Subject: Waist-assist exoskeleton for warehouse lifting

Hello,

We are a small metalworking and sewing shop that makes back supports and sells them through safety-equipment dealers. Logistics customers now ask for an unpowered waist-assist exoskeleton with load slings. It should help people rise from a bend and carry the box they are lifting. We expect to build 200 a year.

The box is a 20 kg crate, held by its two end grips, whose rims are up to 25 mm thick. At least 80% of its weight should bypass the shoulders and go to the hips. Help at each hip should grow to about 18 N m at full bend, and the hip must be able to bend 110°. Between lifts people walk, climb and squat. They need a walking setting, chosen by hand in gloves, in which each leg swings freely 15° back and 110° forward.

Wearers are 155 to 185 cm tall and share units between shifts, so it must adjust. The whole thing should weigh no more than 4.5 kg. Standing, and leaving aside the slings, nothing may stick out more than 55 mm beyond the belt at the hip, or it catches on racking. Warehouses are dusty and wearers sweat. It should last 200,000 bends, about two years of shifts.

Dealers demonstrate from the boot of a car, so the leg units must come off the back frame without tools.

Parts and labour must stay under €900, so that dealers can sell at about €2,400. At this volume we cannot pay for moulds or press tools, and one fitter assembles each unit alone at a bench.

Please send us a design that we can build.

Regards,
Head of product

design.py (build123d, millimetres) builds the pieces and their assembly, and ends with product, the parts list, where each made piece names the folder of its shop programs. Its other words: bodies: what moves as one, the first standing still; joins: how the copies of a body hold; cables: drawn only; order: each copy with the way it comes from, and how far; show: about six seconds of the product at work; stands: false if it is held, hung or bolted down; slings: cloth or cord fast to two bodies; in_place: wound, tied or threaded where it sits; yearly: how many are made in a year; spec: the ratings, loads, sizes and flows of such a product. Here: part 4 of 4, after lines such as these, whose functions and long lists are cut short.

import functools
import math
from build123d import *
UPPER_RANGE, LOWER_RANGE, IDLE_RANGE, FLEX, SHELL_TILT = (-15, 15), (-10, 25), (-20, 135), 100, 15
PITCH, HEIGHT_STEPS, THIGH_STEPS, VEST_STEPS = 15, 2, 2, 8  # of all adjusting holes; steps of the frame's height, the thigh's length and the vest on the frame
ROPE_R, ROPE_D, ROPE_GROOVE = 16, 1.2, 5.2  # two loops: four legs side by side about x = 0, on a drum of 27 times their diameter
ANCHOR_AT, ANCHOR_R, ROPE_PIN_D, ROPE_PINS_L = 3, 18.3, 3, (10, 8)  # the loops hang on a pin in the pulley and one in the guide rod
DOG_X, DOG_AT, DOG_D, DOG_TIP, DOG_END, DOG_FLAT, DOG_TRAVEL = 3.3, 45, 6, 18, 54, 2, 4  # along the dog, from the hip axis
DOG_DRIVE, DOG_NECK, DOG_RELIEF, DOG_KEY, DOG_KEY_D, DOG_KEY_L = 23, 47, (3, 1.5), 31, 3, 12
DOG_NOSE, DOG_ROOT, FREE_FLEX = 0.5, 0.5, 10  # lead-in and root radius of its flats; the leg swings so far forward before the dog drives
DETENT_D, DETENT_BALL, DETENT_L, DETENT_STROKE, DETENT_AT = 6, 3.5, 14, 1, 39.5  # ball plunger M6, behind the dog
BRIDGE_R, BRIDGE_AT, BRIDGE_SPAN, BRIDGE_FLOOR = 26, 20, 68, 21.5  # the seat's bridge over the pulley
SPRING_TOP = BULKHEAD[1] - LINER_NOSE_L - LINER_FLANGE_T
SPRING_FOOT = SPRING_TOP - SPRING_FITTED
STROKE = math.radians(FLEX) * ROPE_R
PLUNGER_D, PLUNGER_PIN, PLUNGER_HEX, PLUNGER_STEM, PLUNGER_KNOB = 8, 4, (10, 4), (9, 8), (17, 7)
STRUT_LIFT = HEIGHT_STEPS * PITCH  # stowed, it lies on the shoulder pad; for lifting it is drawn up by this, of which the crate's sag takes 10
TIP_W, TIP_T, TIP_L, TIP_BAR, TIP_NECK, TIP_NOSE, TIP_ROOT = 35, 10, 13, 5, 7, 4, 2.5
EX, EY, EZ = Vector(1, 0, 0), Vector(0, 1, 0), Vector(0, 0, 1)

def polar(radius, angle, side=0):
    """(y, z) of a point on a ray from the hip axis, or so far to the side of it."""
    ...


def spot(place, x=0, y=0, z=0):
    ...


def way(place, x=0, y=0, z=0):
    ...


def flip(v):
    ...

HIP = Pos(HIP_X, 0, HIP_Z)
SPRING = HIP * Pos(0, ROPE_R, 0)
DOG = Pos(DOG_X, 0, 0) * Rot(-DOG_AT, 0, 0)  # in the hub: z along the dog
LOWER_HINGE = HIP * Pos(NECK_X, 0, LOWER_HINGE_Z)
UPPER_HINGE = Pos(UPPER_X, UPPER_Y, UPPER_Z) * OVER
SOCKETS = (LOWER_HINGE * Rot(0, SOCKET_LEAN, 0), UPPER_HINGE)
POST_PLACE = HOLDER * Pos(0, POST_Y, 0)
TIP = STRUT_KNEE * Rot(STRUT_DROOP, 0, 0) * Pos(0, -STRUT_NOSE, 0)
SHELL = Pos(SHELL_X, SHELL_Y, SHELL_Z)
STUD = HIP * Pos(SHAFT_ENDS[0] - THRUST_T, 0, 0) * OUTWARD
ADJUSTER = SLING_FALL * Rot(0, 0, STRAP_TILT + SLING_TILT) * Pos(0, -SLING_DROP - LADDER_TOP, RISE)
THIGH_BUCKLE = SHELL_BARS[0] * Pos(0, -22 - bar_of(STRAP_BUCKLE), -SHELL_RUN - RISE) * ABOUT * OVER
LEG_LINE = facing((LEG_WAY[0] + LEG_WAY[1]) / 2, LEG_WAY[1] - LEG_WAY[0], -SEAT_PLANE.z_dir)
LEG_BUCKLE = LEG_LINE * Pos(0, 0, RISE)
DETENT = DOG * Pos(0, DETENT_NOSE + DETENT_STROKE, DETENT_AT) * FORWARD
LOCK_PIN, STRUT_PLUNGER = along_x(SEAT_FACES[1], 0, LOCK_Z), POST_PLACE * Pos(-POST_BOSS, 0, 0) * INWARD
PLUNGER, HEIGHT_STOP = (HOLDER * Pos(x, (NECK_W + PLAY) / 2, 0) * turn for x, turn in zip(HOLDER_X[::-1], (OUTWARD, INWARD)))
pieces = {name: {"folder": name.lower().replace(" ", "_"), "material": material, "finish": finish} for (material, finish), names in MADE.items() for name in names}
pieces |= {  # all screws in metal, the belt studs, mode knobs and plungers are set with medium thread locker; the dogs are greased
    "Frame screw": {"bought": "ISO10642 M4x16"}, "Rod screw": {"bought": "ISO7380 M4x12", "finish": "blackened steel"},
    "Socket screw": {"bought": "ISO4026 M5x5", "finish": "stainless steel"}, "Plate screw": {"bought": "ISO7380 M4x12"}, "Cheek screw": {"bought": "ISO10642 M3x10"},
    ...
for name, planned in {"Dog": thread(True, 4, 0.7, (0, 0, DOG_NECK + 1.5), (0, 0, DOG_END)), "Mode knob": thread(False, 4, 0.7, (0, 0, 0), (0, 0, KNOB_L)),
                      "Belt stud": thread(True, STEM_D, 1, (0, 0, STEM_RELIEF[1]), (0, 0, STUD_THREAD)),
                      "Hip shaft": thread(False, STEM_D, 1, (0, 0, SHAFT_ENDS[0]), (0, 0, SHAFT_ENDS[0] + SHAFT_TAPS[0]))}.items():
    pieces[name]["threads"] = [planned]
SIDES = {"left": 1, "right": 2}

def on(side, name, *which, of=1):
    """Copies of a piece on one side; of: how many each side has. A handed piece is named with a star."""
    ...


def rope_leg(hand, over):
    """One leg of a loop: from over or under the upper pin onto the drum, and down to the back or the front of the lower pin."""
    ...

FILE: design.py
def one_side(side):
    """Bodies, joints and the order of assembly of one side."""
    def c(name, *which, of=1):
        return on(side, name, *which, of=of)

    def all_of(*names):
        return [copy for name in names for copy in c(name)]

    def v(vector):
        return [round(n, 3) for n in (vector if side == "left" else flip(vector))]

    def turn(vector):
        return v(vector if side == "left" else -vector)

    def put(copies, way_in, travel):
        return {"put": copies, "from": v(way_in), "travel": travel}

    def threaded(name):
        return {"put": c(name), "in_place": "threaded"}

    def group(name, *steps):
        return {"group": f"{side} {name}", "steps": list(steps)}

    def built(name):
        return [f"@{side} {name}"]

    def joint(name, kind, parent, child, at, axis, span=None, **more):
        return {"name": f"{side} {name}", "type": kind, "on": parent if parent == "frame" else f"{side} {parent}", "moves": f"{side} {child}", "at": v(at),
                "axis": v(axis) if kind == "slide" else turn(axis), **({"range": list(span)} if span else {}), **more}

    def stops(name, span, *pair):
        return [{"joint": f"{side} {name}", "at": end, "between": list(pair)} for end in span]

    far = "right" if side == "left" else "left"
    dog_way, detent_way, rod_way = way(DOG, 0, 0, 1), way(DOG, 0, 1), way(SOCKETS[0], 0, 0, 1)
    bodies = {
        "plunger": c("Index plunger knob"),
        "strut plunger": c("Strut plunger knob"),
        "strut": all_of("*shoulder strut", "Strut plug", "Strut tip", "Tip pin", "Tip bar"),
        "upper sling": all_of("*upper sling", "Sling adjuster"),
        "upper link": c("Upper link") + c("Hinge bush", 3, 4, of=4),
        "waist rod": c("*waist rod") + [copy for name in ("Rod socket", "Hinge pin", "Hinge clip", "Socket screw", "Socket pin") for copy in c(name, of=2)],
        "seat": all_of("*seat", "Lower link", "Hip shaft", "Hub sleeve", "Shim", "Dog key", "Detent body", "Hub cap", "Hub screw", "Thrust washer", "Belt stud")
        + c("Hinge bush", 1, 2, of=4) + c("Bearing inner ring", of=2) + all_of("Lock pin", "Lock pin button", "Lock pin ring"),
        "belt": all_of("Belt mount", "Belt pad", "Belt cloth", "Belt lining", "Belt binding", "Belt strap") + (BELT_CLASPS if side == "left" else []),
        "dog": all_of("Dog", "Mode knob"),
        "detent": c("Detent ball"),
        "pulley": all_of("*pulley", "Upper rope pin") + c("Pulley bush", of=2),
        "thigh": all_of("*chamber", "*cover", "*outer cheek", "Stop pin", "Liner", "Spring", "Strap plate", "*thigh rod", "Tilt pin", "*upper leg strap")
        + all_of("*leg pad", "*lower leg strap", "Leg strap keeper") + c("Strap buckle socket", 2, of=2) + c("Strap buckle plug", 2, of=2) + c("Insert", of=4)
        + [copy for name in ("Bearing outer ring", "Cheek dowel", "Cheek screw", "Plate screw", "Upper cover screw", "Lower cover screw", "Rod screw")
           for copy in c(name, of=2)],
        "guide rod": all_of("Guide rod", "Lower rope pin", "Spring disc", "Preload nut", "Buffer"),
        "shell": all_of("Thigh shell", "Cushion", "Short thigh strap", "Long thigh strap", "Thigh strap keeper", "Cuff slider")
        + c("Strap buckle socket", 1, of=2) + c("Strap buckle plug", 1, of=2),
        "hook": all_of("Hook", "Hand loop", "*lower sling", "Sling strap keeper"),
    }
    clear = both_sides("sling", REACH)
    joints = [
        joint("plunger", "slide", "frame", "plunger", PLUNGER.position, EX, (0, PLUNGER_PIN)),
        joint("back height", "slide", "frame", "upper link", UPPER_HINGE.position, -EZ, (0, HEIGHT_STEPS * PITCH), after={f"{side} plunger": PLUNGER_PIN},
              holds_by=all_of("Index plunger knob", "Upper link")),
        joint("A1 upper hinge", "hinge", "upper link", "waist rod", UPPER_HINGE.position, -EY, UPPER_RANGE, after=clear | {f"{far} A1 upper hinge": UPPER_RANGE[1]},
              holds_by="hand"),
        joint("A2 lower hinge", "hinge", "waist rod", "seat", LOWER_HINGE.position, -EY, LOWER_RANGE, after=clear | {f"{far} A2 lower hinge": -LOWER_RANGE[0]},
              holds_by="hand"),
        joint("belt swivel", "hinge", "seat", "belt", STUD.position, EX, slack=True),  # the belt stays on the pelvis as the trunk bends
        joint("mode", "slide", "seat", "dog", spot(HIP * DOG, 0, 0, DOG_KEY), dog_way, (0, DOG_TRAVEL), holds_by=all_of("Detent ball", "Dog")),
        joint("detent", "slide", "seat", "detent", spot(HIP * DETENT), detent_way, (0, DETENT_STROKE)),
        joint("A3 idle", "hinge", "seat", "pulley", HIP.position, -EX, IDLE_RANGE, after=clear | {f"{side} mode": DOG_TRAVEL}, holds_by="hand"),
        joint("A4 flexion", "hinge", "pulley", "thigh", HIP.position, -EX, (0, FLEX), after=clear, holds_by="hand"),
        joint("spring", "slide", "thigh", "guide rod", spot(SPRING, 0, 0, SPRING_FOOT), EZ, (0, STROKE)),
        joint("A5 shell", "hinge", "thigh", "shell", SHELL.position, EX, (-SHELL_TILT, SHELL_TILT), holds_by="hand"),
        joint("strut plunger", "slide", "frame", "strut plunger", STRUT_PLUNGER.position, -EX, (0, PLUNGER_PIN)),
        joint("strut height", "slide", "frame", "strut", POST_PLACE.position, EZ, (0, STRUT_LIFT), after={f"{side} strut plunger": PLUNGER_PIN},
              holds_by=all_of("Strut plunger knob", "*shoulder strut")),
        joint("sling eye", "hinge", "strut", "upper sling", spot(TIP, 0, -TIP_L), way(TIP, -1), slack=True),  # in a stoop the sling hangs plumb from the bar
        joint("sling", "hinge", "upper sling", "hook", ADJUSTER.position, -EX, (0, 90), flexes=c("*lower sling")[0], holds_by="hand"),
    ]
    # Each anchor tape is sewn to the vest along both edges, over its stay; the vest comes off by its four screws
    joins = [
        *[[*c("Hinge bush", k, of=4), *c("Lower link" if k < 3 else "Upper link"), "press"] for k in (1, 2, 3, 4)],
        *[[*c(name, k, of=2), *c("Hinge pin", k, of=2), how] for k in (1, 2) for name, how in (("Rod socket", "press"), ("Hinge clip", "snap"))],
        *[[*c("Socket pin", k, of=2), *c("Rod socket", k, of=2), "press"] for k in (1, 2)],
        *[[bush, *c("*pulley"), "press"] for bush in c("Pulley bush", of=2)],
        *[[ring, *c("Hip shaft"), "press"] for ring in c("Bearing inner ring", of=2)],
        *[[insert, *c("*cover"), "press"] for insert in c("Insert", of=4)],
        *[[pin, *c("*chamber"), "press"] for pin in c("Cheek dowel", of=2)],
        [*c("Strap buckle socket", 1, of=2), *c("Short thigh strap"), "sew"], [*c("Strap buckle plug", 1, of=2), *c("Long thigh strap"), "tie"],
        [*c("Strap buckle socket", 2, of=2), *c("*upper leg strap"), "sew"], [*c("Strap buckle plug", 2, of=2), *c("*lower leg strap"), "tie"],
        *[[*all_of(a, b), how] for a, b, how in (
            ("Hip shaft", "*seat", "press"), ("Dog key", "*seat", "press"), ("Stop pin", "*chamber", "press"), ("Lower rope pin", "Guide rod", "press"),
            ("Tilt pin", "*thigh rod", "press"), ("Tip pin", "*shoulder strut", "press"), ("Strut plug", "*shoulder strut", "press"), ("Tip bar", "Strut tip", "press"),
            ("Lock pin", "*seat", "snap"),
            ("Cushion", "Thigh shell", "glue"), ("Belt cloth", "Belt pad", "glue"), ("Belt binding", "Belt cloth", "sew"), ("Belt strap", "Belt cloth", "sew"),
            ("Belt lining", "Belt pad", "glue"), ("Belt strap", "Belt mount", "tie"),
            ("Short thigh strap", "Thigh shell", "sew"), ("Long thigh strap", "Thigh shell", "sew"), ("*upper leg strap", "Strap plate", "tie"),
            ("Thigh strap keeper", "Long thigh strap", "sew"), ("Cuff slider", "Long thigh strap", "sew"), ("Sling strap keeper", "*lower sling", "sew"),
            ("*leg pad", "*upper leg strap", "sew"), ("Leg strap keeper", "*leg pad", "sew"),
            ("Hand loop", "Hook", "tie"), ("*lower sling", "Hook", "tie"), ("D-ring", "Ring tab", "sew"), ("Chest slider", "Ring tab", "sew"),
            ("Ladder lock", "*ladder strap", "sew"), ("Ring tab", "*ladder strap", "sew"),
            ("*side strap", "Ladder lock", "tie"), ("*upper sling", "Sling adjuster", "tie"))],
        *[[copy, "Vest cloth-1", "sew"] for copy in all_of("Anchor tape", "*ladder strap", "*side strap") + c("Cross band", of=2)],
    ]
    hinges = [[put(c("Rod socket", k, of=2), out, 40), put(c("Hinge pin", k, of=2), -EY, 30), put(c("Hinge clip", k, of=2), out, 14)]
              for k, out in ((1, rod_way), (2, -EZ))]
    back = [
        put(c("Holder"), EY, 10), put(c("Frame screw", of=4), -EY, 20), put(all_of("Index plunger body", "Index plunger knob"), EX, 20),
        group("lower joint", {"put": c("Lower link")}, put(c("Hinge bush", 1, of=4), -EY, 10), put(c("Hinge bush", 2, of=4), EY, 10), *hinges[0]),
        group("upper joint", {"put": c("Upper link")}, put(c("Hinge bush", 3, of=4), -EY, 10), put(c("Hinge bush", 4, of=4), EY, 10), *hinges[1]),
        group("rod", {"put": c("*waist rod")}, put(built("lower joint"), -rod_way, 35), put(built("upper joint"), EZ, 35),
              *[put(c("Socket pin", k, of=2), way(place, 1), 20) for k, place in enumerate(SOCKETS, 1)], put(c("Socket screw", of=2), -EY, 10)),
        {**put(built("rod"), -EZ, 80), "aside": {c("Index plunger knob")[0]: v(EX * PLUNGER_PIN)}}, put(c("Stop screw"), -EX, 15),
    ]
    frame = [
        group("tip", {"put": c("Strut tip")}, put(c("Tip bar"), way(TIP, 1), 40)),
        group("strut", {"put": c("*shoulder strut")}, put(built("tip"), way(TIP, 0, -1), 20), put(c("Tip pin"), way(TIP, 1), 20)),
        put(built("strut"), EZ, 95), put(all_of("Strut plunger body", "Strut plunger knob"), -EX, 20), put(c("Strut plug"), -EZ, 15),
        put(c("Sling adjuster"), -EY, 15), threaded("*upper sling"),
    ]
    # Both loops are pinned into the guide rod's fork, spring and liner pass over them, and their other ends go on the upper pin, which drops into the pulley
    # Hub and pack are laid in the chamber together, slack, and the nut is then run up to the preload
    limb = [
        group("spring pack", {"put": c("Guide rod")}, put(c("Lower rope pin"), EX, 12), put(c("Buffer"), -EZ, 38), put(c("Spring disc"), -EZ, 38),
              put(c("Preload nut"), -EZ, 28), put(c("Spring"), EZ, 75), put(c("Liner"), EZ, 90)),
        group("pulley", {"put": c("*pulley")}, *[put(c("Pulley bush", k, of=2), out, 10) for k, out in ((1, -EX), (2, EX))], put(c("Hub sleeve"), EX, 15),
              put(c("Upper rope pin"), Vector(0, *polar(1, ANCHOR_AT)), 8)),
        group("hub", {"put": c("*seat")}, put(built("pulley"), Vector(0, *polar(-1, BRIDGE_AT)), 50), put(c("Hip shaft"), -EX, 30), put(c("Shim"), EX, 10),
              *[put(c("Bearing inner ring", k, of=2) + c("Bearing outer ring", k, of=2), out, 10) for k, out in ((1, -EX), (2, EX))],
              put(c("Dog"), dog_way, 32), put(c("Dog key"), EX, 15), put(all_of("Detent body", "Detent ball"), detent_way, 14), put(c("Mode knob"), dog_way, 10)),
        group("cover", {"put": c("*cover")}, put(c("Insert", of=4), -EX, 15)),
        group("leg", {"put": c("*chamber")}, put(c("Stop pin"), EX, 10), put(c("Cheek dowel", of=2), EX, 10),
              put(built("hub") + built("spring pack"), EX, 35), put(c("*outer cheek"), EX, 10),
              put(c("Cheek screw", of=2), EX, 15), put(c("Strap plate"), -EX, 5), put(c("Plate screw", of=2), -EX, 15), put(built("cover"), EX, 20),
              put(c("Upper cover screw", of=2) + c("Lower cover screw", of=2), -EX, 30),
              put(c("Hub cap"), EX, 10), put(c("Hub screw"), EX, 15), put(c("Thrust washer"), -EX, 5), put(c("Belt mount"), -EX, 10), put(c("Belt stud"), -EX, 20),
              *([put(BELT_CLASPS[k:k + 2], EZ, 50) for k in (0, 2)] if side == "left" else []), threaded("Belt strap"), put(c("Belt cloth"), -EX, 130),
              put(c("Belt pad"), -EX, 130), put(c("Belt lining"), -EX, 130), threaded("Belt binding"),
              put(c("*thigh rod"), -EZ, 70), put(c("Rod screw", of=2), -EX, 15), put(c("Thigh shell"), -EX, 30), put(c("Tilt pin"), EY, 20),
              put(c("Cushion"), EY, 20),
              *[put(c("Strap buckle socket", k, of=2) + c("Strap buckle plug", k, of=2), way(place, 0, 0, 1), 15)
                for k, place in ((1, THIGH_BUCKLE), (2, LEG_BUCKLE))],
              put(c("Cuff slider"), EZ, 60), threaded("Short thigh strap"), threaded("Long thigh strap"), threaded("*upper leg strap"), threaded("*lower leg strap"),
              threaded("Thigh strap keeper"), put(c("*leg pad"), way(LEG_LINE, 0, 0, -1), 10), threaded("Leg strap keeper")),
        put(built("leg"), -EZ, 35), put(all_of("Lock pin", "Lock pin button", "Lock pin ring"), EX, 22),
    ]
    ropes = [rope_leg(hand, over) for hand in (-1, 1) for over in (-1, 1)]
    return {
        "bodies": {f"{side} {name}": copies for name, copies in bodies.items()}, "joints": joints, "joins": joins, "back": back, "frame": frame, "limb": limb,
        "stay": [put(c("Vest stay"), EY, 10), threaded("Anchor tape")],
        "harness": [put(c("Vest screw", of=2), EY, 15), *[put(c(name), -EY, 15) for name in ("D-ring", "Chest slider", "Ladder lock")],
                    *[threaded(name) for name in ("*ladder strap", "Ring tab", "*side strap")], {"put": c("Cross band", of=2), "in_place": "threaded"}],
        "sling": [put(c("Hook"), EX, 30), threaded("*lower sling"), threaded("Sling strap keeper"), threaded("Hand loop")],
        "stops": [*stops("back height", (0, HEIGHT_STEPS * PITCH), *all_of("Stop screw", "Upper link")),
                  *stops("strut height", (0,), *c("*shoulder strut"), "Vest cloth-1"), *stops("strut height", (STRUT_LIFT,), *all_of("Strut plug", "Holder")),
                  *stops("A1 upper hinge", UPPER_RANGE, *c("Upper link"), *c("Rod socket", 2, of=2)),
                  *stops("A2 lower hinge", LOWER_RANGE, *c("Lower link"), *c("Rod socket", 1, of=2)),
                  *stops("A3 idle", IDLE_RANGE, *all_of("Stop pin", "*seat")), *stops("A4 flexion", (0, FLEX), *all_of("Stop pin", "*pulley")),
                  *stops("A5 shell", (-SHELL_TILT, SHELL_TILT), *all_of("Tilt pin", "Thigh shell")), *stops("mode", (0, DOG_TRAVEL), *all_of("Dog key", "Dog"))],
        "couples": [{"follows": f"{side} spring", "drive": f"{side} A4 flexion", "ratio": STROKE / FLEX, "cable": True}],
        "followers": [{"joint": f"{side} detent", "between": all_of("Detent ball", "Dog"), "toward": -1}],
        "springs": [{"copy": c("Spring")[0], "from": [f"{side} thigh", v(spot(SPRING, 0, 0, SPRING_TOP))],
                     "to": [f"{side} guide rod", v(spot(SPRING, 0, 0, SPRING_FOOT))]}],
        "slings": [[*c("*lower leg strap"), f"{side} thigh", f"{side} shell"]],
        "cables": [{"d": ROPE_D, "finish": "white fabric", "through": [[f"{side} {body}", v(point), v(heading)] for body, point, heading in rope]}
                   for rope in ropes],
    }


def both_sides(joint, value, right_value=None):
    return {f"left {joint}": value, f"right {joint}": value if right_value is None else right_value}


REACH = 65  # the hands carry the hooks forward, out of the thighs' way
CARRY, STOOP = 20, 45  # the slings swing from the struts' bars: with the crate held in front, and in the bend
BELT_CLASPS = [f"Belt buckle {part}-{k}" for k in (1, 2) for part in ("socket", "plug")]
left, right = one_side("left"), one_side("right")


def pair(key):
    return left[key] + right[key]


product = {
    "name": "Passive waist-assist exoskeleton",
    "yearly": 200,
    "pieces": pieces,
    "bodies": {"frame": ["Back plate-1"], **left["bodies"], **right["bodies"]},
    "joins": [*pair("joins"), *[[f"Vest {layer}-1", "Vest pad-1", "glue"] for layer in ("cloth", "lining")], ["Vest binding-1", "Vest cloth-1", "sew"],
              ["Long chest strap-1", "Chest slider-1", "sew"], ["Short chest strap-1", "Chest slider-2", "sew"], ["Chest strap keeper-1", "Long chest strap-1", "sew"],
              ["Long chest strap-1", "Chest buckle plug-1", "tie"], ["Short chest strap-1", "Chest buckle socket-1", "sew"],
              *[["Belt strap-1", f"Belt buckle plug-{k}", "tie"] for k in (1, 2)]],
    **{key: pair(key) for key in ("joints", "stops", "couples", "followers", "springs")},
    "slings": [*pair("slings"), ["Belt strap-2", "right belt", "left belt"]],
    # No supply, motor or sensor: the only cables are the ropes, which carry 1.1 kN in each hip at full flexion, 275 N a leg
    # Each hip has two endless loops of 1.2 mm braided UHMWPE cord (1.8 kN; 2.9 kN a loop), bought spliced, pre-stretched and proof-loaded
    # The splice is buried 60 diameters each way from the lower pin, where it never reaches the drum. Each leg is listed, without the bights
    "cables": pair("cables"),
    # Each half of the belt is sewn up round its mount first, and then screwed on under its lifted flap
    "order": [{"put": ["Back plate-1"]}, *pair("back"),
              {"group": "vest", "steps": [{"put": ["Vest cloth-1"]}, *[{"put": [f"Vest {layer}-1"], "from": [0, 0, -1], "travel": 60} for layer in ("pad", "lining")],
                                          {"put": ["Vest binding-1"], "in_place": "threaded"}, *pair("stay")]},
              {"put": ["@vest"], "from": [0, -1, 0], "travel": 40},
              *pair("harness"), {"put": ["Chest buckle socket-1", "Chest buckle plug-1"], "from": [0, -1, 0], "travel": 15},
              *[{"put": [f"{name}-1"], "in_place": "threaded"} for name in ("Long chest strap", "Short chest strap", "Chest strap keeper")],
              *pair("frame"), *pair("limb"), *pair("sling")],
    "show": [{"move": move, "seconds": seconds} for move, seconds in (
        (both_sides("strut plunger", PLUNGER_PIN), 0.2), (both_sides("strut height", STRUT_LIFT), 0.3), (both_sides("strut plunger", 0), 0.2),  # the struts go up to work
        (both_sides("sling eye", CARRY) | both_sides("A1 upper hinge", 2) | both_sides("A2 lower hinge", 8), 0.5),  # the hands reach for the box, the feet stand apart
        (both_sides("A3 idle", FREE_FLEX), 0.2),  # the dogs take up
        (both_sides("A4 flexion", 80) | both_sides("A5 shell", 8) | both_sides("sling eye", STOOP) | both_sides("sling", 10), 1.1),  # the bend winds the springs
        (both_sides("A4 flexion", 0) | both_sides("A5 shell", 0) | both_sides("sling eye", CARRY), 1.1), (both_sides("A3 idle", 0), 0.2),  # the springs help to lift
        (both_sides("mode", DOG_TRAVEL) | both_sides("A1 upper hinge", 0) | both_sides("A2 lower hinge", 0), 0.4),  # free mode
        (both_sides("A3 idle", 35, -15), 0.5), (both_sides("A3 idle", -15, 35), 0.7), (both_sides("A3 idle", 0), 0.5),
        (both_sides("mode", 0) | both_sides("sling", 0) | both_sides("sling eye", 0) | both_sides("strut plunger", PLUNGER_PIN), 0.5),
        (both_sides("strut height", 0), 0.3), (both_sides("strut plunger", 0), 0.2))],  # stowed again
    "stands": False,
    "spec": {"grams": 3950,
             "work": [{"drive": f"{side} A4 flexion", "by": "foot", "out": f"{side} spring", "travel": round(STROKE)} for side in SIDES],  # by the wearer's thigh
             "loads": [*[{"on": f"Hook-{k}", "newtons": 100, "way": [0, 0, -1]} for k in SIDES.values()],
                       *[{"joint": f"{side} A4 flexion", "newton_metres": 18} for side in SIDES]]},  # a crate of 20 kg; the spring at full bend
}
